**Kick-off: through-arm arc-welding robot**

Our customers build ready-made welding cells and buy the robot complete: a six-axis arm with MIG torch, wire feeder and pedestal. Torch cables looped outside the arm catch on their fixtures, so they want the through-arm kind.

**Work**
- Reach 1639 mm from the base axis to the wrist centre.
- Payload 6 kg centred on the tool flange's face, besides a 1.5 kg torch.
- At least 200°/s on the three main axes, 360°/s on wrist roll and bend, and 500°/s on the last axis.
- At least 300° of turn about the base.
- Repeatability ±0.1 mm.
- Air-cooled torch for 350 A, with a 24 mm cable. No more than 1.3 m of cable from the feed rolls to the torch inlet. Welding current must stay out of the arm.

**Fit**
- Four M20 floor anchors on a 460 mm square, within 600 × 600 mm of free floor.
- The arm's mounting face stands 600 mm above the floor, to suit the cells' tables.
- No more than 350 kg complete, for the customers' lifting gear.
- 200 V three-phase from a separate cabinet; 3400 W of motor power in all. The cabinet and the welding source are not our job.

**Use**
- Indoors, among spatter and grinding dust.
- If control fails at full speed, the base and shoulder axes must still be held within a few degrees of their travel.
- The axis positions must survive power cuts and routine maintenance.
- An operator beside the robot must be able to stop it.

**Business**
- 400 a year.
- Works cost below €15,000, bought units included. Tooling has to pay for itself at this volume.

Processes and suppliers are open. Please come back with a layout, the drive sizing and an honest list of what still needs testing.

---

I start with the worst pose, everything stretched out level. My mass estimates are 15 kg for the upper arm, 16 for the elbow with its motors, 11 for the forearm, 2.5 for the wrist head and 10 for the feeder. About the shoulder that gives 6 × 1.61 + 1.5 × 1.78 + 2.5 × 1.54 + 11 × 1.05 + 26 × 0.6 + 15 × 0.3 ≈ 48 kg m, or about 470 N m. The elbow sees about 150 N m. The wrist bend sees 13 N m: 7.4 from the payload, 4.3 from the torch and 1.5 from the head itself.

**A clear way for the torch cable**

The cable length decides where the feeder goes. On the pedestal, the cable would have to follow 600 mm of upper arm and 868 mm of forearm, which already breaks the 1.3 m limit. So the feeder rides behind the elbow with its wire line on the roll axis, and the cable runs straight through a hollow roll joint. A 30 mm liner bore takes the 24 mm cable. The joint's bore is 50 mm, so the wrist motors' leads pass outside the liner and never rub on the cable.

Wrist motors on the wrist head would widen it where it enters fixtures. Concentric drive tubes through the roll joint would take the cable's room. I put both motors across a box at the forearm's rear and run two toothed belts down a beam on one side. A fork would hold the wrist from both sides, but it would close the side where the cable has to bow out as the wrist bends.

The upper arm also stands on one side, so the elbow can fold past it. A one-sided arm is twisted by everything beyond it, so I make it a closed cored box. The box is useful inside too: its tunnel is 39 mm high and takes the 36 mm harness conduit.

**Drives**

A motor on the base axis would block the harness. The 750 W base motor therefore stands 87.75 mm off the axis and drives a 92-tooth wheel from 25 teeth, on the input of a hollow cycloidal reducer. The total is 32.54 × 92/25 = 120:1. The shoulder and elbow have coaxial cycloidal reducers, also 120:1 as mounted. Their own main bearings carry the arm, which saves separate bearings and housings.

- Base: 680 N m peak. At full reach the inertia is about 70 kg m², so 225°/s takes 0.4 s.
- Shoulder, 1600 W: 7.64 × 120 × 0.8 ≈ 730 N m rated, against 470.
- Elbow, 750 W: 2.39 × 120 × 0.8 ≈ 229 N m, against 150.
- Roll, 100 W: a 40:1 planetary head and a 34:60 gear pair give 0.32 × 70.6 × 0.8 = 18 N m, against an estimated 16 at most.
- Bend, 100 W: a 34:44 belt and a 50:1 strain-wave gear give 16 N m, against 13.
- Twist, 100 W: a 34:50 belt, three spur gears and a 30:1 hypoid pair give 8 N m, against at most 1.5 × 9.81 × 0.1 ≈ 1.5 from the torch's bent neck.

The roll gears need care. Their cut backlash is 0.12 mm at 45 mm radius. With the torch bent square, the wire tip stands about 550 mm off the roll axis, so the play there would be 0.12 × 550/45 ≈ 1.5 mm. I split the pinion and put six springs between its halves: 6 × 102 N × 16.5 mm × 60/34 = 17.8 N m at the roll axis. That is more than gravity asks, so both flanks stay in contact under the arm's own weight.

The twist drive passes through the bend joint, so bending the wrist also turns the last axis. The controller has to correct for it, and the bend axis must be zeroed first.

**When the control fails**

The base has a tooth cast inside its wall, and a second tooth hangs under the turret. Rubber 3 mm thick takes a slow overrun. At full speed it bottoms and iron meets iron; I estimate a blow of 86 kN. The flanks lean 15°, so the base's tooth grows from 13 mm at its top to about 24 mm at its root. One tooth on each side costs little travel: the axis keeps ±170°. At the shoulder, a dog on the arm meets rubber buffers on a steel block held by three M12 screws. Both stops act one degree past the range.

**Making 400 a year for the money**

Die-casting tools for links this size would not pay back at 400 a year, and milling them from solid would turn most of the metal into chips. Sand casting suits the volume. It asks for draft, cores with a way out, and 3 mm of stock on machined faces. The base and turret are ductile iron: the shoulder doesn't lift them, so their mass costs no lifting torque. The upper arm, elbow, spool, forearm and wrist housing are A356 in the T6 state. Most covers and the brackets are laser-cut sheet, folded where needed. Our own gears are 16MnCr5, hobbed soft and case-hardened; only seats, bores and seal tracks are ground, not the teeth. The reducers, hypoid pair, motors, feeder and torch are bought, because developing them would sink the cost target.

The pedestal is a 380 mm square column of 6 mm plate, welded between 20 mm plates. A cast stand would need a large pattern for no gain. Its 520 mm foot takes the anchors 30 mm from each edge. On the column, the button station with its latching stop would sit below the mounting face, and an operator would have to stoop under a moving arm to press it. So it sits on a post of its own, 1.1 m above the floor and 2.5 m from the base axis. The wire tip stands up to 557 mm from the wrist centre, so it sweeps out to 1639 + 557 ≈ 2200 mm. The post is a channel folded from 4 mm sheet and welded to a 180 mm square foot, which takes four M10 anchors. The station's 10 m cable reaches half round the cell: 1.1 + π × 2.5 ≈ 9 m.

**Harness, spatter and current**

Three keyed plugs enter a box behind the base. The harness climbs through the base axis and continues in corrugated conduit, clamped on both sides of the shoulder and elbow. It hangs free for 400 mm at the shoulder, where the clamps come at most 237 mm apart. Lip seals, O-rings and liquid gasket close the greased joints, and covers close the wiring rooms.

The feeder is live, so it stands on 20 mm laminate rails. A laminate disc with a sleeve separates the torch mount from the flange. The encoder battery hangs under a lid beside two sockets: the new cell goes in before the old one comes out.

**Assembly and service**

The turret and its reducer go onto the base first, then onto the pedestal. The upper arm gets both its reducers on the bench before it is hung. Elbow, roll drive, spool, forearm and wrist follow. The belts are endless, so each driven pulley is pushed on lying in its belt, and the motor plates slide in slots to tension it.

With its belt off, a wrist axis is free to turn away from what its encoder knows. Setting it again by eye at the marks, 0.2 mm out at 40 mm radius, would put the wire tip off by 0.2 × 557/40 ≈ 2.8 mm. So two loose pins, not in the parts list yet, are to come with the robot, and hold bend and twist until the new belts are on and the encoders are reset. A 5 mm pin goes through the beam's floor into a slot in the wrist plate. It holds the bend square downward, since at zero the belt covers the set screw of the twist pulley. A 3 mm pin goes through the bearing retainer into a slot in the tool flange, with the twist at zero. A plug keeps dust out of the hole in the beam; the slots lie open and are blown out first. A lid in the forearm's roof reaches the wrist motors' plugs.

**Check**

- Reach: met, 150 + 600 + √(190² + 868²) = 1639 mm.
- Payload: met for holding at every axis but the bend, on my mass estimates. The bend uses 13 of its 16 N m before the pull of the bowed torch cable, which has to be measured. The roll axis is tightest, with 16 of its 18 N m used: with the wrist bent square, the load's centre may move only about 30 mm out from the flange face.
- Speeds: met by gearing, at 225, 425 and 629°/s, with the motors at about 4,500 to 5,000 rpm.
- Base turn: met, 340°.
- Repeatability: to be tested.
- Cable from rolls to torch: met, about 1.04 m. Its life in the bow beside the wrist is to be tested.
- Torch rating: met by the bought 350 A torch. Insulation: provided at feeder and torch, to be tested.
- Anchors, floor space and 600 mm height: met by the robot itself. The station's post stands apart from the robot, on 180 × 180 mm of floor at the operator's place. That lies outside the 600 × 600 mm, so the customers must still be asked for it and its four anchors.
- Mass: met, 180 + 105 + 10 + 1.5 + 9.5 for the station's post = 306 kg, partly estimated.
- Supply: met, 200 V and 1600 + 2 × 750 + 3 × 100 = 3400 W.
- Spatter and dust: to be tested.
- Stops: open, and to be tested. Without help from the drum's wall, 86 kN × 12 mm on the base tooth's root of 24 × 30 mm gives about 360 MPa; common ductile iron yields at 250 to 320. The tooth with its wall, the turret's tooth, and the shoulder's dog, block and screws must first be worked out, and thickened if they yield. After a full-speed blow, the castings and reducers must be inspected. The other four axes are limited by the controller alone.
- Axis positions: met for power cuts and battery changes, by the battery and the second socket. After a belt change the two pins bring back bend and twist. A play of ±0.025 mm at each pin would leave the wire tip within 0.025 × 557/44 + 0.025 × 100/30 ≈ 0.4 mm. That exceeds the ±0.1 mm of repeatability, so belt changes stay open: the pins need a closer fit, or the customers must agree to correct their programs. How closely the pins bring back the old position is to be tested. Operator's stop: met, by the station on its post, 0.3 m outside the arm's sweep.
- Cost: not costed, nor is the tooling's payback; both need quotes before release. Sand castings, folded sheet, plate pedestal and bought gear units serve it. The connector box still needs hand deburring, since it is too big to tumble.

design.py (build123d, millimetres) builds the pieces and their assembly, and ends with product, the parts list, where each made piece names the folder of its shop programs. Its other words: bodies: what moves as one, the first standing still; joins: how the copies of a body hold; joints: a tree, each at 0 in the pose drawn; couples: gears, screws, belts and cables; cables: drawn only; order: each copy with the way it comes from, and how far; show: about six seconds of the product at work; stands: false if it is held, hung or bolted down; mounted: what a wall, door or bench holds; yearly: how many are made in a year; spec: the ratings, loads, sizes and flows of such a product; drives: what moves each axis; tools: tool points with their payload. Part 1 of 6:

FILE: design.py
"""Six-axis through-arm welding robot of 1639 mm reach, with its wire feeder, torch and pedestal."""

import math
from functools import cache
from typing import NamedTuple

from build123d import *


# ---------------------------------------------------------------- skeleton
# Each link has its own frame: x forward along the link, y to the robot's left, z up.
PEDESTAL_H = 600
SHOULDER_X, SHOULDER_Z = 150, 420
UPPER_ARM, ELBOW_OFFSET, FOREARM = 600, 190, 868
TURN, LEAN, FOLD, BEND = 78.5, 60.6, 44.9, 84

BASE = Pos(0, 0, PEDESTAL_H)
TURRET = BASE * Rot(0, 0, TURN)
ARM = TURRET * Pos(SHOULDER_X, 0, SHOULDER_Z) * Rot(0, -90 - LEAN, 0)
ELBOW = ARM * Pos(UPPER_ARM, 0, 0) * Rot(0, 90 + FOLD, 0)
ROLL = ELBOW * Pos(0, 0, ELBOW_OFFSET)
WRIST = ROLL * Pos(FOREARM, 0, 0) * Rot(0, BEND, 0)

# ---------------------------------------------------------------- shop standards
DRAFT, POCKET_DRAFT, STOCK = 1.2, 2, 3  # sand castings
LEAD_IN = 0.5  # chamfer at the mouth of every seat
C = -LEAD_IN  # the same chamfer, as a corner of a profile
SLIP, GRIP = 0.04, 0.02  # a spigot is so much under its bore, a pressed pin so much over
SQUEEZE, SHIM = 0.2, 0.2  # the share of its cord that an O-ring gives; the middle one of a set of shims
FACE_RING = (59, 3)  # bore and cord of the O-rings under motors, reducers and the cable sleeve
PITCH = {3: 0.5, 4: 0.7, 5: 0.8, 6: 1, 8: 1.25, 10: 1.5, 12: 1.75, 16: 2, 22: 1, 36: 1.5}
CLEARANCE = {3: 3.4, 4: 4.5, 5: 5.5, 6: 6.6, 8: 9, 10: 11, 12: 13.5, 16: 18}
CAP_HEAD = {3: 5.5, 4: 7, 5: 8.5, 6: 10, 8: 13, 10: 16, 12: 18}  # ISO 4762
CLINCH, CLINCH_SHANK, CLINCH_BODY = {4: (5.4, 7.9), 5: (6.4, 8.7)}, 2.2, 2  # hole and body of a clinch nut
DRILL_POINT = 0.18  # height of a 140 degree point, in diameters
CENTRE = [(0, 0)]


# ---------------------------------------------------------------- patterns and sketches
def polar(radius, angle, centre=(0, 0)):
    return centre[0] + radius * math.cos(math.radians(angle)), centre[1] + radius * math.sin(math.radians(angle))


def circle_of(count, diameter, start=0, centre=(0, 0)):
    return [polar(diameter / 2, start + 360 * k / count, centre) for k in range(count)]


def grid(width, height, centre=(0, 0)):
    return [(centre[0] + u * width / 2, centre[1] + v * height / 2) for u, v in ((-1, -1), (1, -1), (1, 1), (-1, 1))]


def shifted(spots, centre):
    return [(centre[0] + u, centre[1] + v) for u, v in spots]


def frame(u0, u1, v0, v1, radius=0):
    return [(u0, v0, radius), (u1, v0, radius), (u1, v1, radius), (u0, v1, radius)]


def oblong(width, height, radius=0, centre=(0, 0)):
    return [(*spot, radius) for spot in grid(width, height, centre)]


class Via(NamedTuple):
    """Between two corners of an outline: the side is an arc through this point."""

    u: float
    v: float


def disc(diameter, centre=(0, 0)):
    return [polar(diameter / 2, 0, centre), Via(*polar(diameter / 2, 90, centre)), polar(diameter / 2, 180, centre), Via(*polar(diameter / 2, 270, centre))]


def sector(inner, outer, start, end, radius=0, centre=(0, 0)):
    out, back_in = [[(*polar(r, a, centre), radius), Via(*polar(r, (a + b) / 2, centre)), (*polar(r, b, centre), radius)] for r, a, b in ((outer, start, end), (inner, end, start))]
    return out + back_in


def outline(corners):
    """A sketch through corners (u, v, edge): a positive edge is a radius, a negative one a chamfer."""
    ends = [(k, c) for k, c in enumerate(corners) if not isinstance(c, Via)]
    with BuildSketch() as sketch:
        with BuildLine():
            for (k, a), (_, b) in zip(ends, ends[1:] + ends[:1]):
                via = corners[(k + 1) % len(corners)]
                if isinstance(via, Via):
                    ThreePointArc(a[:2], tuple(via), b[:2])
                else:
                    Line(a[:2], b[:2])
        make_face()
        for _, (u, v, *edge) in ends:
            if edge and edge[0]:
                corner = sketch.vertices().sort_by_distance((u, v, 0))[0]
                (fillet if edge[0] > 0 else chamfer)(corner, abs(edge[0]))
    return sketch.sketch


# ---------------------------------------------------------------- faces and features
class Side(NamedTuple):
    """A face of a piece: its sketch plane, and whether it looks along that plane's normal (1) or against it (-1)."""

    plane: Plane
    way: int

    @property
    def normal(self):
        return self.plane.z_dir * self.way

    def at(self, u=0, v=0, lift=0):
        return Location(Plane(self.plane.from_local_coords((u, v, lift * self.way)), self.plane.x_dir, self.normal))


def up(z):
    return Side(Plane.XY.offset(z), 1)


def down(z):
    return Side(Plane.XY.offset(z), -1)


def right(y):
    return Side(Plane.XZ.offset(-y), 1)


def left(y):
    return Side(Plane.XZ.offset(-y), -1)


def front(x):
    return Side(Plane.YZ.offset(x), 1)


def back(x):
    return Side(Plane.YZ.offset(x), -1)


def rim(axis, radius, angle, along, centre=(0, 0)):
    """The side that touches a round about an axis, at that angle and so far along it."""
    place = lambda u, v, w: {"X": (w, u, v), "Y": (u, w, v), "Z": (u, v, w)}[axis]
    return Side(Plane(place(*polar(radius, angle, centre), along), place(*polar(1, angle + 90), 0), place(*polar(1, angle), 0)), 1)


def slab(corners, side, height, draft=0, edge=0):
    """An outline extruded out of a side, with draft and a rounded far edge."""
    with BuildPart() as body:
        extrude(outline(corners), amount=abs(height), taper=draft)
        if edge:
            fillet(body.faces().sort_by(Axis.Z)[-1].edges(), edge)
        if side.way * height < 0:
            mirror(about=Plane.XY, mode=Mode.REPLACE)
    return side.plane.location * body.part


def turned(profile, axis="Z", centre=(0, 0)):
    """A profile of (radius, place along the axis) revolved about an axis through centre."""
    plane, line, origin = {"X": (Plane.YX, Axis.X, (0, *centre)), "Y": (Plane.XY, Axis.Y, (centre[0], 0, centre[1])), "Z": (Plane.XZ, Axis.Z, (*centre, 0))}[axis]
    with BuildPart() as body:
        revolve(plane.location * outline(profile), axis=line)
    return Pos(origin) * body.part


def tube(outer, inner, start, end, axis="Z", centre=(0, 0)):
    return turned(frame(inner / 2, outer / 2, start, end), axis, centre)


def boss(diameter, spot, side, height, draft=POCKET_DRAFT, edge=1.5):
    """A round cast boss; diameter is that of its top."""
    return side.at(*spot) * turned([(0, 0), (diameter / 2 + height * math.tan(math.radians(draft)), 0), (diameter / 2, height, edge), (0, height)])


class Holes(NamedTuple):
    """Like holes in a side. thread: tapped so deep, and d is the thread's size. sink: a counterbore (d, depth)."""

    side: Side
    spots: list
    d: float
    depth: float
    thread: float = 0
    sink: tuple = ()
    reamed: bool = False

    @property
    def core(self):
        return round(self.d - PITCH[self.d], 1) if self.thread else self.d

    def seats(self, lift=0):
        return [self.side.at(*spot, lift - (self.sink[1] if self.sink else 0)) for spot in self.spots]

    def cutters(self):
        steps = [s for s in (self.sink, (self.d, self.thread) if self.thread else (), (self.core, self.depth)) if s]
        levels = [0.5, *(-depth for _, depth in steps)]
        wall = [(d / 2, z) for k, (d, _) in enumerate(steps) for z in levels[k : k + 2]]
        tool = turned([(0, levels[0]), *wall, (0, -self.depth - (DRILL_POINT * self.core if self.core <= 25 else 0))])
        return [self.side.at(*spot) * tool for spot in self.spots]


def tapped(side, spots, size, thread):
    return Holes(side, spots, size, thread + math.ceil(2.5 * PITCH[size]), thread)


def clear(side, spots, size, through, sink=0):
    """Clearance holes for a screw of that size, with a counterbore so deep for its head."""
    return Holes(side, spots, CLEARANCE[size], through + 0.5, sink=(math.ceil(CAP_HEAD[size] + 0.6), sink) if sink else ())


def clinched(side, spots, size, through):
    """Holes in a sheet for the clinch nuts of screws that come from that side."""
    return Holes(side, spots, CLINCH[size][0], through + 0.5)


def mark(side, spot=(0, 0)):
    """An origin mark: a drilled dot that stands opposite its mate across a joint when the axis is at zero."""
    return Holes(side, [spot], 2, 1.5)


class Recess(NamedTuple):
    """A round recess with a flat floor. A fit is finished to H7 and has a lead-in, unless a wider step leads into it."""

    side: Side
    d: float
    depth: float
    fit: bool = False
    spots: list = CENTRE
    stepped: bool = False

    def cutters(self):
        r = self.d / 2
        mouth = [(r + LEAD_IN, 0), (r, -LEAD_IN)] if self.fit and not self.stepped else [(r, 0)]
        tool = turned([(0, 0), *mouth, (r, -self.depth), (0, -self.depth)])
        return [self.side.at(*spot) * tool for spot in self.spots]


class Groove(NamedTuple):
    """The groove of an O-ring in a flat floor; the face that it seals against lies gap above that floor."""

    side: Side
    spot: tuple = (0, 0)
    gap: float = 0

    @property
    def d(self):
        return sum(FACE_RING)

    @property
    def width(self):
        return FACE_RING[1] + 1

    @property
    def depth(self):
        return (1 - SQUEEZE) * FACE_RING[1] - self.gap

    def seat(self):
        return self.side.at(*self.spot, (self.gap - self.depth) / 2)

    def cutters(self):
        return [self.side.at(*self.spot) * tube(self.d + self.width, self.d - self.width, -self.depth, 0)]


class Pocket(NamedTuple):
    """All that lies inside an outline, from a side down to a flat floor."""

    side: Side
    corners: list
    depth: float

    def cutters(self):
        return [slab(self.corners, self.side, -self.depth)]


def machine(features):
    """Cuts named features from the piece that is being built."""
    for feature in features.values():
        add(feature.cutters(), mode=Mode.SUBTRACT)


class Flange(NamedTuple):
    """A leg folded from the edge start-end of a sheet, which lies to the edge's left; corners are (along the edge, out from the bend)."""

    start: tuple
    end: tuple
    angle: float
    corners: list

    def hinge(self, thickness):
        return Axis((*self.start, 2 * thickness if self.angle > 0 else -thickness), Vector(self.start) - Vector(self.end))

    def face(self, thickness, level=0):
        """The plane of the folded leg, so far above its underside; its u runs back along the edge from end."""
        flat = Plane((*self.end, level), Vector(self.start) - Vector(self.end), (0, 0, 1))
        return Plane(Face.make_rect(1, 1, flat).rotate(self.hinge(thickness), self.angle).center(), flat.x_dir, flat.z_dir.rotate(Axis((0, 0, 0), flat.x_dir), self.angle))


class Sheet(NamedTuple):
    """A piece of sheet on z = 0; every bend has an inner radius of one thickness."""

    thickness: float
    corners: list
    features: dict
    flanges: tuple = ()

    def part(self):
        with BuildPart() as sheet:
            extrude(outline(self.corners), amount=self.thickness)
            for leg in self.flanges:
                edge = Face(Wire.make_polygon([(*leg.start, 0), (*leg.end, 0), (*leg.end, self.thickness), (*leg.start, self.thickness)]))
                hinge = leg.hinge(self.thickness)
                revolve(edge, axis=hinge if leg.angle > 0 else hinge.reverse(), revolution_arc=abs(leg.angle))
                add(slab(leg.corners, Side(leg.face(self.thickness), 1), self.thickness))
            machine(self.features)
        return sheet.part


class Gear(NamedTuple):
    """Spur teeth on a turned blank, from one place along its axis to another."""

    module: float
    teeth: int
    start: float
    end: float
    backlash: float = 0.06

    @property
    def tip(self):
        return self.module * (self.teeth + 2) / 2

    def gap(self):
        """The gap that follows a tooth on +x: involute flanks of 20 degrees, and a small bevel at each root."""
        m, pressure, middle = self.module, math.radians(20), 180 / self.teeth
        pitch, involute = m * self.teeth / 2, lambda angle: math.tan(angle) - angle
        half = lambda r: math.degrees((math.pi * m / 2 + self.backlash) / (2 * pitch) - involute(pressure) + involute(math.acos(min(pitch * math.cos(pressure) / r, 1))))
        root, foot, past = pitch - 1.25 * m, pitch - m, self.tip + 0.2 * m
        flank = [(root, half(foot) - math.degrees(0.2 * m / root)), (foot, half(foot)), (pitch, half(pitch)), (past, half(past))]
        (a, b, c, d), (h, g, f, e) = [[polar(r, middle + side * angle) for r, angle in flank] for side in (-1, 1)]
        return outline([a, b, Via(*c), d, e, Via(*f), g, h])

    def gaps(self):
        with BuildPart() as gaps:
            with BuildSketch(Plane.XY.offset(self.start)):
                with PolarLocations(0, self.teeth):
                    add(self.gap())
            extrude(amount=self.end - self.start)
        return gaps.part


def centre_distance(a, b):
    return a.module * (a.teeth + b.teeth) / 2


class Key(NamedTuple):
    """A parallel key to DIN 6885 on +x of its shaft: its width, and how far it stands proud."""

    shaft: float
    width: float
    proud: float

    @property
    def way_to(self):
        return self.shaft / 2 + self.proud + 0.3

    def key(self, start, end):
        return slab(frame(0, self.shaft / 2 + self.proud, -self.width / 2 + 0.01, self.width / 2 - 0.01), up(start), end - start)

    def keyway(self, start, end):
        return slab(frame(0, self.way_to, -self.width / 2, self.width / 2), up(start), end - start)


# ================================================================ bought drive units
class Motor(NamedTuple):
    flange: float
    flange_t: float
    pilot: float
    pilot_h: float
    bolt_circle: float
    bolt: int
    key: Key
    shaft_length: float
    stator_end: float
    brake_end: float
    length: float
    end_screw: int = 0

    @property
    def end_tap(self):
        return tapped(up(self.shaft_length), CENTRE, self.end_screw, 2 * self.end_screw + 1)

    @property
    def holes(self):
        """The smallest flange has two holes, the others four."""
        return clear(down(-self.flange_t), self.bolts[:: 2 if self.flange < 60 else 1], self.bolt, self.flange_t)

    @property
    def bolts(self):
        return circle_of(4, self.bolt_circle, 45)

    @property
    def body(self):
        """A square with its corners taken off, so that a driver passes to the flange screws."""
        corner = self.flange - (self.bolt_circle - CAP_HEAD[self.bolt] - 2) / math.sqrt(2)
        return oblong(self.flange - 1, self.flange - 1, 0.5 - corner)

    @property
    def air_gap(self):
        return round(0.45 * self.flange)

    @property
    def bearing_w(self):
        return round(0.12 * self.flange)

    @property
    def plug(self):
        """Width and height of the plugs on the +y side."""
        return round(0.2 * self.flange) + 6, round(0.12 * self.flange) + 5


LARGE_MOTOR = Motor(130, 12, 110, 6, 145, 8, Key(22, 8, 3), 55, 110, 145, 180, 6)
MEDIUM_MOTOR = Motor(80, 8, 70, 3, 90, 6, Key(19, 6, 2.5), 35, 92, 128, 156, 5)
SMALL_MOTOR = Motor(40, 6, 30, 3, 46, 4, Key(8, 3, 1.2), 25, 56, 88, 108)
RUNNING = 0.06  # play between the turning and the standing parts of a unit


@cache
def make_motor_stator(m):
    wide, high = m.plug
    with BuildPart() as stator:
        add(slab(oblong(m.flange, m.flange, m.flange / 16), down(0), m.flange_t))
        add(slab(m.body, down(-m.flange_t), m.stator_end - m.flange_t))
        add(turned([(0, 0), (m.pilot / 2 - SLIP / 2, 0), (m.pilot / 2 - SLIP / 2, m.pilot_h, C), (0, m.pilot_h)]))
        add(slab(frame(-wide / 2, wide / 2, m.flange / 2 - 2, m.flange / 2 + high, 1), up(-m.stator_end), wide))  # power and brake plug
        add(tube(m.air_gap, 0, -m.stator_end, 0), mode=Mode.SUBTRACT)
        add(tube(m.key.shaft + 3, 0, 0, m.pilot_h), mode=Mode.SUBTRACT)
        machine({"Screws": m.holes})
    return stator.part


@cache
def make_motor_bearing(m):
    return tube(m.air_gap, m.key.shaft + 2 + RUNNING, 0, m.bearing_w)


@cache
def make_motor_rotor(m):
    r, core, w = m.key.shaft / 2, m.air_gap / 2 - 0.5, m.bearing_w + RUNNING
    with BuildPart() as rotor:
        add(turned([(0, m.shaft_length), (r, m.shaft_length, C), (r, 0), (r + 1, 0), (r + 1, -w), (core, -w), (core, w - m.stator_end), (r + 1, w - m.stator_end), (r + 1, -m.stator_end), (r, -m.stator_end), (r, -m.brake_end - 8), (0, -m.brake_end - 8)]))
        add(m.key.key(0.35 * m.shaft_length, m.shaft_length - 1))
        add(tube(0.7 * m.flange, 0, -m.stator_end - 7, -m.stator_end - 4))  # brake disc
        add(tube(0.5 * m.flange, 0, -m.brake_end - 8, -m.brake_end - 7))  # code disc
        if m.end_screw:
            machine({"End screw": m.end_tap})
    return rotor.part


@cache
def make_motor_brake(m):
    with BuildPart() as brake:
        add(slab(m.body, down(-m.stator_end), m.brake_end - m.stator_end))
        add(tube(0.7 * m.flange + 2, 0, -m.stator_end - 7.3, -m.stator_end - 3.7), mode=Mode.SUBTRACT)
        add(tube(m.key.shaft + 4, 0, -m.brake_end, -m.stator_end), mode=Mode.SUBTRACT)
    return brake.part


@cache
def make_motor_encoder(m):
    wide, high = m.plug
    with BuildPart() as encoder:
        add(slab(m.body, down(-m.brake_end), m.length - m.brake_end))
        add(slab(frame(-wide / 2, wide / 2, m.flange / 2 - 2, m.flange / 2 + high, 1), up(2 - m.length), min(wide, 0.8 * (m.length - m.brake_end))))  # signal plug
        add(tube(0.7 * m.flange, 0, 3 - m.length, -m.brake_end), mode=Mode.SUBTRACT)
        add(slab(frame(-0.4 * m.flange, -0.15 * m.flange, -4, 4), up(2 - m.length), m.length - m.brake_end - 11))  # read head
    return encoder.part


def motor_bearings(places, m):
    return [place * Pos(0, 0, z) * make_motor_bearing(m) for place in places for z in (-m.bearing_w, -m.stator_end)]


class Reducer(NamedTuple):
    length: float
    body: float
    flange: float
    flange_from: float
    flange_to: float
    case_bolts: tuple  # count, circle, size
    hub: float
    hub_t: float
    hub_bolts: tuple  # angles, circle, size
    bore: float
    crank_r: float
    crank_d: float
    sun: float
    ratio: float
    head_sink: float = 0
    dowel_angles: tuple = ()

    @property
    def case_spots(self):
        return circle_of(self.case_bolts[0], self.case_bolts[1], 180 / self.case_bolts[0])

    @property
    def hub_spots(self):
        return [polar(self.hub_bolts[1] / 2, angle) for angle in self.hub_bolts[0]]

    @property
    def hub_taps(self):
        return Holes(down(0), self.hub_spots, self.hub_bolts[2], self.hub_t - 1.5, self.hub_t - 2)

    @property
    def dowel_holes(self):
        return Holes(down(0), [polar(self.hub_bolts[1] / 2, angle) for angle in self.dowel_angles], self.hub_bolts[2] + GRIP, 9, reamed=True)

    @property
    def case_holes(self):
        return clear(down(self.flange_from), self.case_spots, self.case_bolts[2], self.flange_to - self.flange_from, self.head_sink)

    @property
    def ring(self):
        return self.body - 20

    @property
    def journal(self):
        return self.ring - 14

    @property
    def discs(self):
        """Where the pair of discs begins, and the width of one."""
        return self.hub_t + 14, (self.length - self.hub_t - 34) / 2


EIGHT, TWELVE = tuple(range(0, 360, 45)), tuple(range(15, 360, 30))
FOUR_PAIRS = tuple(quarter + side for quarter in range(0, 360, 90) for side in (-14, 14))
J1_REDUCER = Reducer(68, 182, 222, 28, 48, (8, 204, 10), 160, 18, (EIGHT, 124, 10), 56, 52, 18, 66, 32.54)
J2_REDUCER = Reducer(72, 160, 189, 39, 57, (16, 175, 8), 140, 20, (TWELVE, 90, 10), 42, 38, 16, 24, 121)
J3_REDUCER = Reducer(63, 114, 162, 15, 29, (12, 144, 6), 104, 14, (FOUR_PAIRS, 84, 8), 32, 25, 9, 16, 121, 6.5, (32,))
ECCENTRIC, MAIN_BEARING_W, O_CORD = 1, 8, 2
LIP, SEAL_GRIP = 0.4, 0.2  # a seal's lip is drawn so far into its shaft; its rubber rim is so much over its seat


@cache
def make_reducer_case(g):
    r, start, end = g.body / 2 - SLIP / 2, g.hub_t + 1, g.length - 10
    near = [(r, start), (r, g.flange_from)] if g.flange_from > start else []
    with BuildPart() as case:
        add(turned([(g.ring / 2, start), *near, (g.flange / 2, g.flange_from, C), (g.flange / 2, g.flange_to, C), (r, g.flange_to), (r, g.flange_to + 8, C), (r - 4, g.flange_to + 8), (r - 4, max(end, g.flange_to + 9)), (g.ring / 2, max(end, g.flange_to + 9))]))
        add(tube(g.body + 1, g.body - 2 * (1 - SQUEEZE) * O_CORD, g.flange_to + 2.5, g.flange_to + 5.3), mode=Mode.SUBTRACT)  # O-ring groove
        if g is not J1_REDUCER:  # end cap, which backs the input gear
            add(turned([(r - 5.5, g.flange_to + 8), (r - 4, g.flange_to + 8), (r - 4, g.length + 1, -1), (0, g.length + 1), (0, g.length - 0.5), (r - 5.5, g.length - 0.5)]))
            add([tube(g.crank_d, 0, g.length - 1, g.length + 1, centre=spot) for spot in circle_of(3, 2 * g.crank_r, 60)], mode=Mode.SUBTRACT)
        machine({"Screws": g.case_holes})
    return case.part


@cache
def make_reducer_carrier(g):
    start, width = g.discs
    with BuildPart() as carrier:
        add(turned([(g.bore / 2, 0), (g.hub / 2 - SLIP / 2, 0, C), (g.hub / 2 - SLIP / 2, g.hub_t), (g.journal / 2, g.hub_t), (g.journal / 2, start), (g.bore / 2, start)]))
        add(tube(g.journal, g.bore, start + 2 * width, g.length - 11))
        add(tube(g.journal + 6, g.bore, g.length - 11, g.length - 9.5))
        add([tube(g.crank_d, 0, start, start + 2 * width, centre=spot) for spot in circle_of(3, 2 * g.crank_r + 8, 60)])  # posts
        add([tube(g.crank_d, 0, g.hub_t + 2, g.length, centre=spot) for spot in circle_of(3, 2 * g.crank_r)], mode=Mode.SUBTRACT)
        machine({"Threads": g.hub_taps, **({"Dowels": g.dowel_holes} if g.dowel_angles else {})})
    return carrier.part


@cache
def make_reducer_disc(g):
    with BuildPart() as plate:
        with BuildSketch():
            Circle(g.ring / 2 - ECCENTRIC - 0.5)
            Circle(g.bore / 2 + (ECCENTRIC if g is J1_REDUCER else -3), mode=Mode.SUBTRACT)
            with PolarLocations(g.crank_r, 3):
                Circle(g.crank_d / 2 + 3, mode=Mode.SUBTRACT)
            with PolarLocations(g.crank_r + 4, 3, 60):
                Circle(g.crank_d / 2 + ECCENTRIC + 0.5, mode=Mode.SUBTRACT)
        extrude(amount=g.discs[1] - 0.5)
    return plate.part


@cache
def make_reducer_crank(g):
    start, width = g.discs
    with BuildPart() as crank:
        add(tube(g.crank_d, 0, g.hub_t + 2, g.length - 1))
        for k, side in enumerate((1, -1)):
            add(tube(g.crank_d + 6, 0, start + k * width, start + (k + 1) * width, centre=(side * ECCENTRIC, 0)))
        add(tube(2 * g.crank_r - g.sun - 0.6, 0, g.length - 8, g.length - 1))  # planet gear
    return crank.part


@cache
def make_reducer_bearing(g):
    return tube(g.ring, g.journal + RUNNING, 0, MAIN_BEARING_W)


@cache
def make_reducer_seal(g):
    return turned([(g.journal / 2 - 2 * LIP, 0), (g.ring / 2, 0), (g.ring / 2, 4), (g.ring / 2 - 1.5, 4), (g.ring / 2 - 1.5, 1.5), (g.journal / 2 + 2, 1.5), (g.journal / 2 - 2 * LIP, 3.5)])


def input_hole(g, m):
    """The end screw that draws an input gear onto the motor's shaft."""
    return clear(up(g.length - 1), CENTRE, m.end_screw, g.length, m.end_screw + 0.5)


def make_reducer_input(g, m, shaft_end):
    """The input gear, with a keyed socket for the motor's shaft, which ends at shaft_end."""
    socket, mouth = g.bore / 2 - 1.5, shaft_end - 0.7 * m.shaft_length
    with BuildPart() as gear:
        add(turned([(0, shaft_end), (m.key.shaft / 2, shaft_end), (m.key.shaft / 2, mouth, C), (socket, mouth), (socket, shaft_end + 4), (g.sun / 2, shaft_end + 6), (g.sun / 2, g.length - 1), (0, g.length - 1)]))
        add(m.key.keyway(mouth, shaft_end), mode=Mode.SUBTRACT)
        machine({"End screw": input_hole(g, m)})
    return gear.part


def reducer_discs(place, g):
    return [place * Pos(side * ECCENTRIC, 0, g.discs[0] + k * g.discs[1]) * make_reducer_disc(g) for k, side in enumerate((1, -1))]


def reducer_cranks(place, g):
    return [place * Pos(*spot) * make_reducer_crank(g) for spot in circle_of(3, 2 * g.crank_r)]


def reducer_bearings(place, g):
    return [place * Pos(0, 0, z) * make_reducer_bearing(g) for z in (g.hub_t + 5, g.length - 11 - RUNNING - MAIN_BEARING_W)]


def reducer_seal(place, g):
    return place * Pos(0, 0, g.hub_t + 1) * make_reducer_seal(g)


def reducer_o_ring(place, g):
    return place * Pos(0, 0, g.flange_to + 3.9) * make_o_ring(g.body - 2 * (1 - SQUEEZE) * O_CORD, O_CORD)


# ================================================================ standard parts
@cache
def make_screw(standard, size, length):
    r, tip = size / 2, -min(0.12 * size, 0.6)
    shank = [(0, -length), (r, -length, tip), (r, 0)]
    with BuildPart() as screw:
        if standard == "ISO4017":
            add(turned([*shank, (0, 0)]))
            with BuildSketch():
                RegularPolygon(0.75 * size, 6, major_radius=False)
            extrude(amount=0.625 * size)
            add(turned([(0, -length), (size, -length), (size, 0.48 * size), (0.75 * size, 0.625 * size), (0, 0.625 * size)]), mode=Mode.INTERSECT)
        else:
            if standard == "ISO4762":
                top, head = size, [(CAP_HEAD[size] / 2, 0), (CAP_HEAD[size] / 2, size, -0.1 * size), (0, size)]
            elif standard == "ISO7380":
                top, head = 0.55 * size, [(0.95 * size, 0), (0.95 * size, 0.08 * size), Via(0.72 * size, 0.36 * size), (0.39 * size, 0.55 * size), (0, 0.55 * size)]
            else:
                top, head = 0, [(0, 0)]
            add(turned([*shank, *head]))
            with BuildSketch(Plane.XY.offset(top)):
                RegularPolygon({"ISO4762": 0.4, "ISO7380": 0.3, "ISO4026": 0.25}[standard] * size, 6, major_radius=False)
            extrude(amount=-0.4 * size, mode=Mode.SUBTRACT)
    return screw.part


@cache
def make_ring(outer, inner, width):
    """A washer, a spacer or a ring of a ball bearing."""
    return tube(outer, inner, 0, width)


@cache
def make_bearing_ring(bore, outer, width, inner, race=0):
    vee = lambda r: [(r, 0), (r, 0.25 * width), (r + 0.25 * width, 0.5 * width), (r, 0.75 * width), (r, width)]
    middle = race / 2 or (bore + outer) / 4 - 1
    if inner:
        return turned([(bore / 2, width, C), (bore / 2, 0, C), *vee(middle)])
    return turned([(outer / 2, width, C), (outer / 2, 0, C), *vee(middle + RUNNING / 2)])


@cache
def make_dowel(d, length):
    return turned([(0, 0), (d / 2, 0, -0.1 * d), (d / 2, length, -0.1 * d), (0, length)])


@cache
def make_diamond_pin(d, length):
    """A round shank, a neck, and a g6 head that bears on two lands only: it locates along y and leaves play along x."""
    r, head, neck, land, flat = d / 2, (d - 0.01) / 2, d / 8, d / 8, 0.3 * d
    reach = math.sqrt(head * head - land * land)
    with BuildPart() as pin:
        add(turned([(0, 0), (r, 0, -0.1 * d), (r, length / 2 - neck), (0.9 * r, length / 2 - neck), (0.9 * r, length / 2), (head, length / 2), (head, length, -0.1 * d), (0, length)]))
        for side in (-1, 1):
            add(slab([(side * u, v) for u, v in ((0, reach + land), (land, reach), (flat, 0), (land, -reach), (0, -reach - land), (d, -d), (d, d))], up(length / 2), length), mode=Mode.SUBTRACT)
    return pin.part


@cache
def make_clinch_nut(size):
    hole, body = CLINCH[size]
    return turned([(size / 2, -CLINCH_SHANK), ((hole + GRIP) / 2, -CLINCH_SHANK), ((hole + GRIP) / 2, 0), (body / 2, 0), (body / 2, CLINCH_BODY, -0.3), (size / 2, CLINCH_BODY)])


@cache
def make_o_ring(bore, cord):
    with BuildPart() as ring:
        Torus((bore + cord) / 2, cord / 2)
    return ring.part


@cache
def make_lip_seal(shaft, outer, width):
    rim = (outer + SEAL_GRIP) / 2
    return turned([(shaft / 2 + 1, 0), (rim, 0, C), (rim, width), (rim - 1.5, width), (rim - 1.5, 2), (shaft / 2 + 2.5, 2), (shaft / 2 + 2.5, width - 2), (shaft / 2 - LIP, width - 2), (shaft / 2 - LIP, width - 3.5)])


BUFFER_D, BUFFER_H, BUFFER_STUD, BUFFER_STUD_L = 20, 15, 6, 10


@cache
def make_buffer():
    """Rubber bonded to a steel disc with a stud."""
    return turned([(0, -BUFFER_STUD_L), (BUFFER_STUD / 2, -BUFFER_STUD_L, C), (BUFFER_STUD / 2, 0), (BUFFER_D / 2, 0), (BUFFER_D / 2, BUFFER_H, 2), (0, BUFFER_H)])


@cache
def make_eyebolt():
    """DIN 580 M10."""
    with BuildPart() as bolt:
        add(turned([(0, -17), (5, -17, C), (5, 0), (12.5, 0), (12.5, 3), (7, 8), (0, 8)]))
        with Locations((0, 0, 23)):
            Torus(17.5, 5, rotation=(90, 0, 0))
    return bolt.part


class Saddle(NamedTuple):
    """A two-hole saddle over a cable that lies along x."""

    d: float
    screw: int
    width: float

    @property
    def ear(self):
        return self.d / 2 + 2 * self.screw - 1

    def spots(self, centre=(0, 0), angle=0):
        return [polar(self.ear, angle + side, centre) for side in (90, -90)]

    @property
    def holes(self):
        return clear(up(SADDLE_T), self.spots(), self.screw, SADDLE_T)


CONDUIT_D, WELD_CABLE_D, SADDLE_T = 36, 20, 1.5
CONDUIT_SADDLE, CABLE_SADDLE = Saddle(CONDUIT_D, 5, 18), Saddle(WELD_CABLE_D, 5, 18)
ARM_LOOM, TURRET_LOOM, WRIST_LOOM = Saddle(26, 4, 12), Saddle(18, 4, 12), Saddle(14, 4, 12)


@cache
def make_saddle(s):
    r, t, tip = s.d / 2, SADDLE_T, s.ear + s.screw + 1
    with BuildPart() as saddle:
        add(slab([(-tip, 0), (-r, 0), (-r, r), Via(0, s.d), (r, r), (r, 0), (tip, 0), (tip, t), (r + t, t), (r + t, r), Via(0, s.d + t), (-r - t, r), (-r - t, t), (-tip, t)], front(-s.width / 2), s.width))
        machine({"Screws": s.holes})
    return saddle.part


TOOTHED_WASHER, LUG_T, LUG_END = (10, 5.3, 0.6), 0.8, (-18, 0, 2.8)
LUG_HOLE = clear(up(LUG_T), CENTRE, 5, LUG_T)


@cache
def make_earth_lug():
    with BuildPart() as lug:
        add(slab([(0, -5), Via(5, 0), (0, 5), (-10, 2.5), (-10, -2.5)], up(0), LUG_T))
        add(tube(6, 0, LUG_END[0], -8, "X", LUG_END[1:]))
        machine({"Screw": LUG_HOLE})
    return lug.part


FITTING_THREAD, FITTING_STUB, FITTING_BORE, FITTING_D, FITTING_R, FITTING_SOCKET, LOCKNUT_T = 36, 10, 28, 41, 27, 12, 6


class Fitting(NamedTuple):
    """An angled fitting for the conduit: its thread points to -z, and after its neck it bends toward +x."""

    angle: float
    neck: float

    def on_bend(self, share):
        return Pos(FITTING_R, 0, self.neck) * Rot(0, share * self.angle, 0) * Pos(-FITTING_R, 0, 0)


TURRET_BEND, ELBOW_BEND = Fitting(45, 4), Fitting(90, 15)


def make_conduit_fitting(f):
    with BuildPart() as fitting:
        add(turned([(FITTING_BORE / 2, -FITTING_STUB, -1), (FITTING_THREAD / 2, -FITTING_STUB, C), (FITTING_THREAD / 2, 0), (22, 0), (22, f.neck), (FITTING_BORE / 2, f.neck)]))
        with BuildSketch(Plane.XY.offset(f.neck)):
            Circle(FITTING_D / 2 - 1)
            Circle(FITTING_BORE / 2, mode=Mode.SUBTRACT)
        revolve(axis=Axis((FITTING_R, 0, f.neck), (0, 1, 0)), revolution_arc=f.angle)
        add(f.on_bend(1) * turned([(CONDUIT_D / 2 + 0.3, 0), (FITTING_D / 2, 0), (FITTING_D / 2, FITTING_SOCKET, -1), (CONDUIT_D / 2 + 0.3, FITTING_SOCKET)]))
    return fitting.part


def make_conduit_locknut():
    with BuildPart() as locknut:
        with BuildSketch():
            RegularPolygon(21, 6, major_radius=False)
            Circle(FITTING_THREAD / 2, mode=Mode.SUBTRACT)
        extrude(amount=LOCKNUT_T)
    return locknut.part


@cache
def make_grommet(hole, bore, sheet):
    return turned([(bore / 2, -1.5), (hole / 2 + 1, -1.5), (hole / 2 + 1, 0), (hole / 2, 0), (hole / 2, sheet), (hole / 2 + 3, sheet), (hole / 2 + 3, sheet + 2.5, 1), (bore / 2, sheet + 2.5, 1)])


# ================================================================ pedestal
PEDESTAL_TOP, PEDESTAL_PLATE_T, COLUMN, COLUMN_T = 392, 20, 380, 6
PEDESTAL_FOOT, ANCHORS = 520, grid(460, 460)
COLUMN_H = PEDESTAL_H - 2 * PEDESTAL_PLATE_T
FOOT_BOLTS = grid(300, 300)
# The button station has a post of its own, at hand height and outside the arm's sweep of 2200.
BUTTON_BOX_AT, STATION_Y, BUTTON_BOX = (0, 1100), -2500, (110, 60, 48)
STATION_FOOT, STATION_FOOT_T, STATION_T, STATION_HALF, STATION_TOP, STATION_LEG = 180, 10, 4, 50, 1160, 36
BUTTON_BOX_SCREWS = grid(50, 88)
BUTTONS = [(-38, -2), (4, -4)]

PEDESTAL_TOP_SHEET = Sheet(PEDESTAL_PLATE_T, oblong(PEDESTAL_TOP, PEDESTAL_TOP, 2), {"Foot bolts": tapped(up(PEDESTAL_PLATE_T), FOOT_BOLTS, 16, PEDESTAL_PLATE_T + 4)})
PEDESTAL_FOOT_SHEET = Sheet(PEDESTAL_PLATE_T, oblong(PEDESTAL_FOOT, PEDESTAL_FOOT, 15), {"Anchors and vent": Holes(up(PEDESTAL_PLATE_T), ANCHORS + CENTRE, 22, PEDESTAL_PLATE_T)})
PEDESTAL_WALL_SHEET = Sheet(COLUMN_T, frame(-COLUMN / 2, COLUMN / 2, PEDESTAL_PLATE_T, PEDESTAL_PLATE_T + COLUMN_H), {})
PEDESTAL_SIDE_SHEET = Sheet(COLUMN_T, frame(COLUMN_T - COLUMN / 2, COLUMN / 2 - COLUMN_T, PEDESTAL_PLATE_T, PEDESTAL_PLATE_T + COLUMN_H), {})
STATION_FOOT_SHEET = Sheet(STATION_FOOT_T, oblong(STATION_FOOT, STATION_FOOT, 10), {"Anchors": Holes(up(STATION_FOOT_T), grid(140, 140), 12, STATION_FOOT_T)})
STATION_LEG_PLAN = frame(0, STATION_TOP - STATION_FOOT_T, 0, STATION_LEG)
STATION_POST_SHEET = Sheet(STATION_T, frame(-STATION_HALF, STATION_HALF, STATION_FOOT_T, STATION_TOP), {"Button box": tapped(up(STATION_T), shifted(BUTTON_BOX_SCREWS, BUTTON_BOX_AT), 4, STATION_T + 2)}, (
    Flange((-STATION_HALF, STATION_TOP), (-STATION_HALF, STATION_FOOT_T), -90, STATION_LEG_PLAN),
    Flange((STATION_HALF, STATION_FOOT_T), (STATION_HALF, STATION_TOP), -90, STATION_LEG_PLAN),
))
STATION_FOOT_PLACE, STATION_POST_PLACE = Pos(0, STATION_Y + STATION_T + STATION_LEG / 2, 0), right(STATION_Y + STATION_T).at()
BUTTON_BOX_PLACE = right(STATION_Y).at(*BUTTON_BOX_AT)
BUTTON_BOX_HOLES = clear(up(2), BUTTON_BOX_SCREWS, 4, 2)


def make_pedestal_top():
    return PEDESTAL_TOP_SHEET.part()


def make_pedestal_foot():
    return PEDESTAL_FOOT_SHEET.part()


@cache
def make_pedestal_wall():
    return PEDESTAL_WALL_SHEET.part()


@cache
def make_pedestal_side():
    return PEDESTAL_SIDE_SHEET.part()


def make_station_foot():
    return STATION_FOOT_SHEET.part()


def make_station_post():
    return STATION_POST_SHEET.part()


def make_button_box():
    wide, high, deep = BUTTON_BOX
    with BuildPart() as box:
        add(slab(oblong(wide, high, 4), up(0), deep, edge=2))
        add(slab(oblong(70, high + 46, 6), up(0), 2))
        add(slab(oblong(wide - 5, high - 5, 2), up(2.5), deep - 5), mode=Mode.SUBTRACT)
        add(tube(26, 0, wide / 2 - 1, wide / 2 + 2, "X", (0, deep / 2)))  # blind plug
        add([slab(oblong(34, 5, 2, (0, v)), up(0), 2) for _, v in BUTTON_BOX_SCREWS[1:3]], mode=Mode.SUBTRACT)  # slots of the mounting tabs
        machine({"Screws": BUTTON_BOX_HOLES, "Buttons": Holes(up(deep), BUTTONS, 22, 3), "Cable": Holes(back(-wide / 2), [(0, deep / 2)], 9, 3)})
    return box.part


def make_stop_button():
    return turned([(0, -30), (11, -30), (11, 0), (14, 0), (14, 4), (9, 4), (9, 10), (15, 10), (15, 21, 4), (0, 22)])


def make_reset_button():
    with BuildPart() as button:
        add(tube(22, 0, -30, 0))
        add(slab(oblong(25, 25, 2), up(0), 5))
        add(slab(oblong(20, 20, 2), up(5), 6, edge=1))
    return button.part


# ================================================================ base
FOOT, FOOT_T, FOOT_SEAT = 348, 26, 24
DRUM_R, DRUM_TOP, DRUM_WALL = 166, 182, 10
DECK_UNDER, DECK_TOP, J1_FACE = 90, 116, 112
TRUNK_END, TRUNK_LEDGE, TRUNK_TOP, TRUNK_HALF, BOX_FRONT = -222, 152, 162, 147, -197
TRUNK = [(-80, -131), (-80, 131), (-172, 131, 6), (BOX_FRONT + 2, TRUNK_HALF, 8), (TRUNK_END, TRUNK_HALF, 6), (TRUNK_END, -TRUNK_HALF, 6), (BOX_FRONT + 2, -TRUNK_HALF, 8), (-172, -131, 6)]
TRUNK_WINDOW = frame(-112, 112, 14, 134, 12)
BOX_SCREWS = [(-208, y) for y in (-130, -45, 45, 130)]
FLOOR_SCREWS = [(-210, y) for y in (-128, 128)]
FOOT_DOWELS = [(110, -158), (110, 158)]
SLEEVE_D, SLEEVE_BORE, SLEEVE_TOP, SLEEVE_FLANGE, SLEEVE_FLANGE_T = 50, 44, 228, 88, 5
SLEEVE_SCREWS = circle_of(3, 77)
# The J1 stop is a tooth on a plinth, cast in one with the drum's wall and capped with rubber; a like tooth hangs under the turret.
# The rubber takes a slow overrun. At full speed and reach it bottoms and the iron takes the blow, so both teeth thicken toward their roots.
J1_STOP_ANGLE, J1_STOP_R, J1_STOP_W, J1_STOP_FLANK, J1_STOP_FOOT, J1_STOP_TOP, STOP_PAD_T = 171, (121, 149), 13, 15, 156, 176, 3
# The earth screw and the harness clamps stand on a ramp, so that a straight driver reaches them through the trunk's window.
TRUNK_FLOOR, RAMP_FOOT, RAMP_ANGLE, RAMP_L, RAMP_HALF = TRUNK_WINDOW[0][1], -212, 20, 34, 92
RAMP = Side(Plane((RAMP_FOOT, 0, TRUNK_FLOOR), Vector(1, 0, 0).rotate(Axis.Y, -RAMP_ANGLE), Vector(0, 0, 1).rotate(Axis.Y, -RAMP_ANGLE)), 1)
BASE_ARM_LOOM, BASE_TURRET_LOOM, EARTH_AT = (20, 0), (20, 52), (20, -72)
ORIGIN_ANGLE, ORIGIN_Z = -13, 166
ORIGIN_SIDE = rim("Z", DRUM_R - 2.4, ORIGIN_ANGLE, ORIGIN_Z)
ORIGIN_TAP = tapped(ORIGIN_SIDE, CENTRE, 4, 7)
ORIGIN_PLATE_SHEET = Sheet(1.5, [(-14, -7), (10, -7), Via(17, 0), (10, 7), (1.5, 7), (0, 4.5), (-1.5, 7), (-14, 7), Via(-21, 0)], {"Screw": clear(up(1.5), CENTRE, 4, 1.5)})  # its notch is the origin mark of J1

BASE_FEATURES = {
    "Foot": Pocket(down(-STOCK), frame(TRUNK_END - 10, FOOT / 2 + 10, -FOOT / 2 - 10, FOOT / 2 + 10), STOCK),
    "Seat of the screw heads": Recess(down(DECK_UNDER - 4), 148, 4),
    "Carrier screws": clear(down(DECK_UNDER), J1_REDUCER.hub_spots, 10, J1_FACE - DECK_UNDER + 8),
    "Sleeve screws": tapped(down(DECK_UNDER), SLEEVE_SCREWS, 4, 10),
    "Groove round the sleeve": Groove(down(DECK_UNDER)),
    "Floor screws": tapped(down(0), FLOOR_SCREWS, 5, 10),
    "Earth screw": tapped(RAMP, [EARTH_AT], 5, 9),
    "Harness screws": tapped(RAMP, ARM_LOOM.spots(BASE_ARM_LOOM) + TURRET_LOOM.spots(BASE_TURRET_LOOM), 4, 7),
    "Dowel holes": Holes(down(0), FOOT_DOWELS, 10, FOOT_T + 2, reamed=True),
    "Foot bolts": clear(down(0), FOOT_BOLTS, 16, FOOT_T),
    "Top of the deck": Recess(up(DECK_TOP + 4), 186, 4),
    "Carrier seat": Recess(up(DECK_TOP), J1_REDUCER.hub, DECK_TOP - J1_FACE, True),
    "Sleeve bore": Recess(up(J1_FACE), SLEEVE_D, J1_FACE - DECK_UNDER + 3, True),
    "Groove under the carrier": Groove(up(J1_FACE)),
    "Washer seats": Recess(up(FOOT_T + 1), 34, FOOT_T + 1 - FOOT_SEAT, spots=FOOT_BOLTS),
    "Ledge for the connector box": Pocket(up(TRUNK_TOP + 1), frame(TRUNK_END - 30, BOX_FRONT + 1, -TRUNK_HALF - 25, TRUNK_HALF + 25, 11), TRUNK_TOP + 1 - TRUNK_LEDGE),
    "Box screws": tapped(up(TRUNK_LEDGE), BOX_SCREWS, 5, 10),
}


def stop_flank(z, pad=0):
    """Half the width of the base's tooth at that height, with so much rubber on it."""
    slope = math.radians(J1_STOP_FLANK)
    return J1_STOP_W / 2 + (J1_STOP_TOP - z) * math.tan(slope) + pad / math.cos(slope)


def both_sides(half):
    """An outline from its half on +u."""
    return half + [(-u, *rest) for u, *rest in half[::-1]]


@cache
def base_skin():
    """The base as it leaves the mould, before its core is knocked out."""
    top_r, inner = DRUM_R - 3, DRUM_R - 3 - DRUM_WALL
    tooth = both_sides([(15, J1_STOP_FOOT - 2), (15, J1_STOP_FOOT), (stop_flank(J1_STOP_FOOT), J1_STOP_FOOT, 3), (stop_flank(J1_STOP_TOP), J1_STOP_TOP)])
    with BuildPart() as base:
        add(slab(oblong(FOOT, FOOT, 25), up(0), FOOT_T, DRAFT, 3))
        add(slab(TRUNK, up(0), TRUNK_TOP, DRAFT, 2))
        add(turned([(0, 1), (DRUM_R + 5, 1), (DRUM_R + 5, FOOT_T), (DRUM_R + 0.5, FOOT_T, 4), (top_r, DRUM_TOP, 2), (0, DRUM_TOP)]))
        add(turned([(0, DECK_TOP + 2), (88, DECK_TOP + 2), (104, DECK_UNDER + 12), (inner - 3, DECK_UNDER + 12, 8), (inner, DRUM_TOP + 1), (0, DRUM_TOP + 1)]), mode=Mode.SUBTRACT)
        add(slab(frame(J1_STOP_R[0] - 1, inner + 3, -19, 19, 4), up(DECK_UNDER + 8), J1_STOP_FOOT - DECK_UNDER - 8, DRAFT, 2))  # plinth of the stop
        add(slab(frame(J1_STOP_R[0] + 1, inner + 4, -16, 16), down(J1_STOP_TOP), J1_STOP_TOP - J1_STOP_FOOT + 2, -DRAFT) & slab(tooth, front(J1_STOP_R[0]), 40))
        add([slab(plan, down(0), STOCK, DRAFT) for plan in (oblong(FOOT, FOOT, 25), TRUNK)])
    return base.part


@cache
def base_room():
    """Under the deck, and out through the trunk: the way of the harness."""
    inner = DRUM_R - 1 - DRUM_WALL
    with BuildPart() as room:
        add(slab(TRUNK_WINDOW, back(-90), 145))
        crest = polar(RAMP_L, RAMP_ANGLE, (RAMP_FOOT, TRUNK_FLOOR))
        add(slab([(RAMP_FOOT, TRUNK_FLOOR), (crest[0] + 16, TRUNK_FLOOR), (*crest, 5)], right(RAMP_HALF), 2 * RAMP_HALF), mode=Mode.SUBTRACT)
        add(tube(2 * DRUM_R - 2, 0, DECK_UNDER - 6, DRUM_TOP), mode=Mode.SUBTRACT)
        add(turned([(0, -STOCK - 5), (128, -STOCK - 5), (128, 18, 5), (inner, 24, 8), (inner - 1, DECK_UNDER - 2, 8), (0, DECK_UNDER - 2)]))
    return room.part


def make_base():
    with BuildPart() as base:
        add(base_skin())
        add(base_room(), mode=Mode.SUBTRACT)
        machine({**BASE_FEATURES, "Origin plate screw": ORIGIN_TAP})
    return base.part


def make_stop_pad():
    foot, top = J1_STOP_FOOT + 3, J1_STOP_TOP + STOP_PAD_T
    section = both_sides([(stop_flank(J1_STOP_TOP), J1_STOP_TOP), (stop_flank(foot), foot), (stop_flank(foot, STOP_PAD_T), foot), (stop_flank(top, STOP_PAD_T), top, 3)])
    return slab(section, front(J1_STOP_R[0] + 1), J1_STOP_R[1] - J1_STOP_R[0] - 1)


def make_origin_plate():
    return ORIGIN_PLATE_SHEET.part()


SLEEVE_L = SLEEVE_TOP - DECK_UNDER
SLEEVE_PROFILE = [(SLEEVE_BORE / 2, -SLEEVE_FLANGE_T, 3), (SLEEVE_FLANGE / 2, -SLEEVE_FLANGE_T, C), (SLEEVE_FLANGE / 2, 0, C), ((SLEEVE_D - SLIP) / 2, 0), ((SLEEVE_D - SLIP) / 2, SLEEVE_L, -1), (SLEEVE_BORE / 2, SLEEVE_L, 1.5)]
SLEEVE_FEATURES = {"Screws": clear(down(-SLEEVE_FLANGE_T), SLEEVE_SCREWS, 4, SLEEVE_FLANGE_T)}


def make_cable_sleeve():
    with BuildPart() as sleeve:
        add(turned(SLEEVE_PROFILE))
        machine(SLEEVE_FEATURES)
    return sleeve.part


# ---------------------------------------------------------------- connector box
BOX_T, BOX_HALF, BOX_REAR, BOX_SLOPE = 2.5, 145.5, -283, 67
BOX_DEPTH, BOX_WALL = BOX_FRONT - BOX_REAR, TRUNK_LEDGE - BOX_T
BOX_BACK_L, BOX_OVERHANG = 163, 67
BOX_BACK = Flange((BOX_REAR, BOX_HALF), (BOX_REAR, -BOX_HALF), -BOX_SLOPE, [(0, 0), (2 * BOX_HALF, 0), (2 * BOX_HALF, 4), (2 * BOX_HALF + 2, 6), (2 * BOX_HALF + 2, BOX_BACK_L), (-2, BOX_BACK_L), (-2, 6), (0, 4)])
BOX_RIGHT = Flange((BOX_REAR, -BOX_HALF), (BOX_FRONT, -BOX_HALF), -90, [(0, 0), (BOX_DEPTH, 0), (BOX_DEPTH + 5, 3), (BOX_DEPTH + BOX_OVERHANG, BOX_WALL, 2), (0, BOX_WALL)])

BOX_LEFT = Flange((BOX_FRONT, BOX_HALF), (BOX_REAR, BOX_HALF), -90, [(BOX_DEPTH - u, *rest) for u, *rest in BOX_RIGHT.corners])
PANEL = Side(BOX_BACK.face(BOX_T, BOX_T), 1)
BOX_EARTH_AT = (24, 70)  # on the left wall
PLUGS = [(BOX_HALF + y, 68) for y in (-100, -5, 90)]
PLUG_WINDOW, PLUG_SCREWS, PLUG_FLANGE = (35, 82), grid(32, 103), (43, 113)  # heavy-duty connector, size 16 B
LID_AT, LID, LID_WINDOW = (-247, -92), (58, 96), (34, 70)
LID_SCREWS, CELL_SCREWS, CELL_SOCKET_SCREWS = grid(46, 84), [(0, -27), (0, 27)], [(0, -12), (0, 12)]
# The pack and both its sockets hang under the lid, and lift out with it on long leads.
CELL_AT, CELL, CELL_SOCKET_AT, CELL_SOCKET = (-6.5, 0), (17, 64, 18), (9.5, 0), (10, 32, 14)
FLOOR_T = BOX_T
FLOOR_REAR = BOX_REAR - ((TRUNK_LEDGE - 2 * BOX_T) * math.cos(math.radians(BOX_SLOPE)) - BOX_T) / math.sin(math.radians(BOX_SLOPE))  # its lip lies behind the box's back
FLOOR_LIP = Flange((FLOOR_REAR, 140), (FLOOR_REAR, -140), 180 - BOX_SLOPE, frame(0, 280, 0, 22))
FLOOR_LIP_SCREWS = [(BOX_HALF + y, 150) for y in (-52, 42)]
BOARD, BOARD_AT, BOARD_T, BOARD_LIFT = (60, 120), (-275, 0), 1.6, 8
BOARD_R, BOARD_CELL_SOCKET, BOARD_OUTLET = 2, (14, -44), (-8, 0)
BOARD_SCREWS = grid(BOARD[0] - 10, BOARD[1] - 10)
BOX_PLACE, FLOOR_PLACE = BASE * Pos(0, 0, TRUNK_LEDGE), BASE * Pos(0, 0, -FLOOR_T)

CONNECTOR_BOX_SHEET = Sheet(BOX_T, frame(BOX_REAR, BOX_FRONT, -BOX_HALF, BOX_HALF), {
    "Box screws": clear(up(BOX_T), BOX_SCREWS, 5, BOX_T),
    "Battery window": Pocket(up(BOX_T), oblong(*LID_WINDOW, 4, LID_AT), BOX_T),
    **{f"Plug window {k}": Pocket(PANEL, oblong(*PLUG_WINDOW, 2, spot), BOX_T) for k, spot in enumerate(PLUGS, 1)},
    "Floor screws": clear(PANEL, FLOOR_LIP_SCREWS, 4, BOX_T),
    "Lid nuts": clinched(up(BOX_T), shifted(LID_SCREWS, LID_AT), 4, BOX_T),
    "Socket nuts": clinched(PANEL, [screw for spot in PLUGS for screw in shifted(PLUG_SCREWS, spot)], 4, BOX_T),
    "Earth nut": clinched(Side(BOX_LEFT.face(BOX_T, BOX_T), 1), [BOX_EARTH_AT], 5, BOX_T),
}, (BOX_BACK, BOX_RIGHT, BOX_LEFT))
PANEL_FROM_FLOOR = Side(Plane(Pos(0, 0, TRUNK_LEDGE + FLOOR_T) * PANEL.at(lift=-BOX_T)), 1)
BOX_FLOOR_SHEET = Sheet(FLOOR_T, frame(FLOOR_REAR, -200, -TRUNK_HALF, TRUNK_HALF), {
    "Floor screws": clear(down(0), FLOOR_SCREWS, 5, FLOOR_T),
    "Spacer holes": Holes(up(FLOOR_T), shifted(BOARD_SCREWS, BOARD_AT), 4.2, FLOOR_T),
    "Lip nuts": clinched(PANEL_FROM_FLOOR, FLOOR_LIP_SCREWS, 4, FLOOR_T),
}, (FLOOR_LIP,))
BATTERY_LID_SHEET = Sheet(2, oblong(*LID, 4), {"Lid screws": clear(up(2), LID_SCREWS, 4, 2), "Holder screws": clear(up(2), shifted(CELL_SCREWS, CELL_AT) + shifted(CELL_SOCKET_SCREWS, CELL_SOCKET_AT), 3, 2)})
LID_PLACE = BOX_PLACE * Pos(*LID_AT, BOX_T)
CELL_TAPS, CELL_SOCKET_TAPS = tapped(up(0), CELL_SCREWS, 3, 6), tapped(up(0), CELL_SOCKET_SCREWS, 3, 6)
BOARD_HOLES = Holes(up(BOARD_T), BOARD_SCREWS, 3.2, BOARD_T)
BOARD_PLACE = FLOOR_PLACE * Pos(*BOARD_AT, BOARD_LIFT)
SOCKET_H, LOW_HOOD, HIGH_HOOD = 22, 52, 76
SOCKET_HOLES = clear(up(4), PLUG_SCREWS, 4, 4)


def make_connector_box():
    return CONNECTOR_BOX_SHEET.part()


def make_box_floor():
    return BOX_FLOOR_SHEET.part()


def make_battery_lid():
    return BATTERY_LID_SHEET.part()


def make_battery():
    with BuildPart() as pack:
        add(slab(oblong(*CELL[:2], 3), down(0), CELL[2], edge=2))
        machine({"Threads": CELL_TAPS})
    return pack.part


def make_cell_socket():
    with BuildPart() as socket:
        add(slab(oblong(*CELL_SOCKET[:2], 1), down(0), CELL_SOCKET[2]))
        add([slab(oblong(4.5, 7.5, 0, (0, v)), up(-CELL_SOCKET[2]), 6) for v in (-5, 5)], mode=Mode.SUBTRACT)
        machine({"Threads": CELL_SOCKET_TAPS})
    return socket.part


def make_battery_board():
    with BuildPart() as board:
        extrude(outline(oblong(*BOARD, BOARD_R)), amount=BOARD_T)
        machine({"Screws": BOARD_HOLES})
    return board.part


@cache
def make_socket():
    with BuildPart() as socket:
        add(slab(oblong(*PLUG_FLANGE, 3), up(0), 4))
        add(slab(oblong(43, 93, 4), up(4), SOCKET_H - 4))
        add(slab(oblong(33, 78, 2), down(0), 12))  # insert
        machine({"Screws": SOCKET_HOLES})
    return socket.part


@cache
def make_hood(high):
    """The hood of a plug, with its cable gland on the lower end."""
    with BuildPart() as hood:
        add(slab([(-46, 0), (46, 0), (46, high - 12, 3), (34, high, 3), (-22, high, 3), (-46, high - 20, 3)], front(-21.5), 43))
        add(tube(30, 0, 46, 70, "Y", (0, 26)))
    return hood.part


# ================================================================ turret and J1 drive
RING_R, RING_UNDER, TURRET_PARTING, TUB_FLOOR, TUB_TOP, TUB_WALL = 172, 185, 208, 218, 263, 12
TUB_REAR, TUB_FRONT, TUB_SIDE = -100, 150, -173
J1_CASE_FACE, J1_BOSS_R, J1_CHAMBER_TOP, J1_MOTOR_FACE = J1_FACE + J1_REDUCER.flange_to, 118, 203, 222
J1_WHEEL, J1_PINION = Gear(1.5, 92, 0, 12), Gear(1.5, 25, 16, 31)
J1_MOTOR_AT = (0, centre_distance(J1_WHEEL, J1_PINION))
J1_WHEEL_Z, J1_WHEEL_SCREWS = 187, circle_of(6, 80)
J1_BEARING, J1_SEAL = (60, 78, 10), (SLEEVE_D, 65, 8)
J1_BEARING_Z = J1_WHEEL_Z + J1_WHEEL.end + 2
SHOULDER = (SHOULDER_X, SHOULDER_Z)
BRACKET_R, BRACKET_RIGHT, BRACKET_LEFT, BRACKET_FOOT, J2_FACE = 100, -34, 25, (22, 269), -5
# The J2 stop: a long dog on the arm meets a buffer at either end of a steel block on the bracket, a degree past the range.
# At full speed and reach the buffer bottoms
J2_RANGE, DOG_ANGLE, DOG_HALF, DOG_H, DOG_INSIDE, DOG_OUTSIDE = (-90, 155), 8, 24, 25, J2_REDUCER.flange / 2 + 1, 125
J2_STOP_ENDS = (90 - J2_RANGE[0] + DOG_ANGLE + DOG_HALF + 1, 450 - J2_RANGE[1] + DOG_ANGLE - DOG_HALF - 1)
J2_STOP_INSIDE, J2_STOP_R = DOG_INSIDE + 1.5, 111
J2_STOP_SCREWS = [polar(J2_STOP_R, sum(J2_STOP_ENDS) / 2 + step) for step in (-11, 0, 11)]
BRACKET_NAPE = polar(BRACKET_R, 176, SHOULDER)
BRACKET_RISE = Vector(BRACKET_NAPE[0] - BRACKET_FOOT[0], 0, BRACKET_NAPE[1] - TURRET_PARTING).normalized()
BRACKET_BACK = Side(Plane((BRACKET_FOOT[0], 0, TURRET_PARTING), BRACKET_RISE, BRACKET_RISE.rotate(Axis.Y, -90)), 1)
BRACKET_LOOM, TUB_LOOM = (52, 0), (-105, -50)
J1_GREASE, J2_GREASE_OUT = [(-50, 26), (12, -60)], (2.5, SHOULDER_Z)
EYE_POST, EYE_POST_TOP, EYE_BLOCK, EYE_BLOCK_TOP = (-68, 120), 363, (-32, -52), 343
COVER_SCREWS = [polar(RING_R - 7, angle) for angle in (140, 188, 230)] + [(x, TUB_SIDE + 5) for x in (-30, 60)] + [(TUB_FRONT - 7, -165)]
SIDE_SCREWS = [(x, z) for x in (-90, 20, 138) for z in (215, 257)]
TURRET_FITTING, TURRET_FITTING_TURN = (110, -134), -50  # the conduit leans outward, so that the arm passes it at the end of J2
CAP_AT, LUG_ANGLE = (-11, -99), -138
TURRET_FIXTURE_HOLES = [polar(138, angle) for angle in (55, 150, 265)]


def tub_plan(inset):
    r, x0, x1, y = RING_R - inset, TUB_REAR + inset, TUB_FRONT - inset, TUB_SIDE - STOCK + 1.2 * inset
    return [(x0, y, 6), (x1, y, 8), (x1, -math.sqrt(r * r - x1 * x1), 10), Via(0, r), (x0, -math.sqrt(r * r - x0 * x0), 10)]
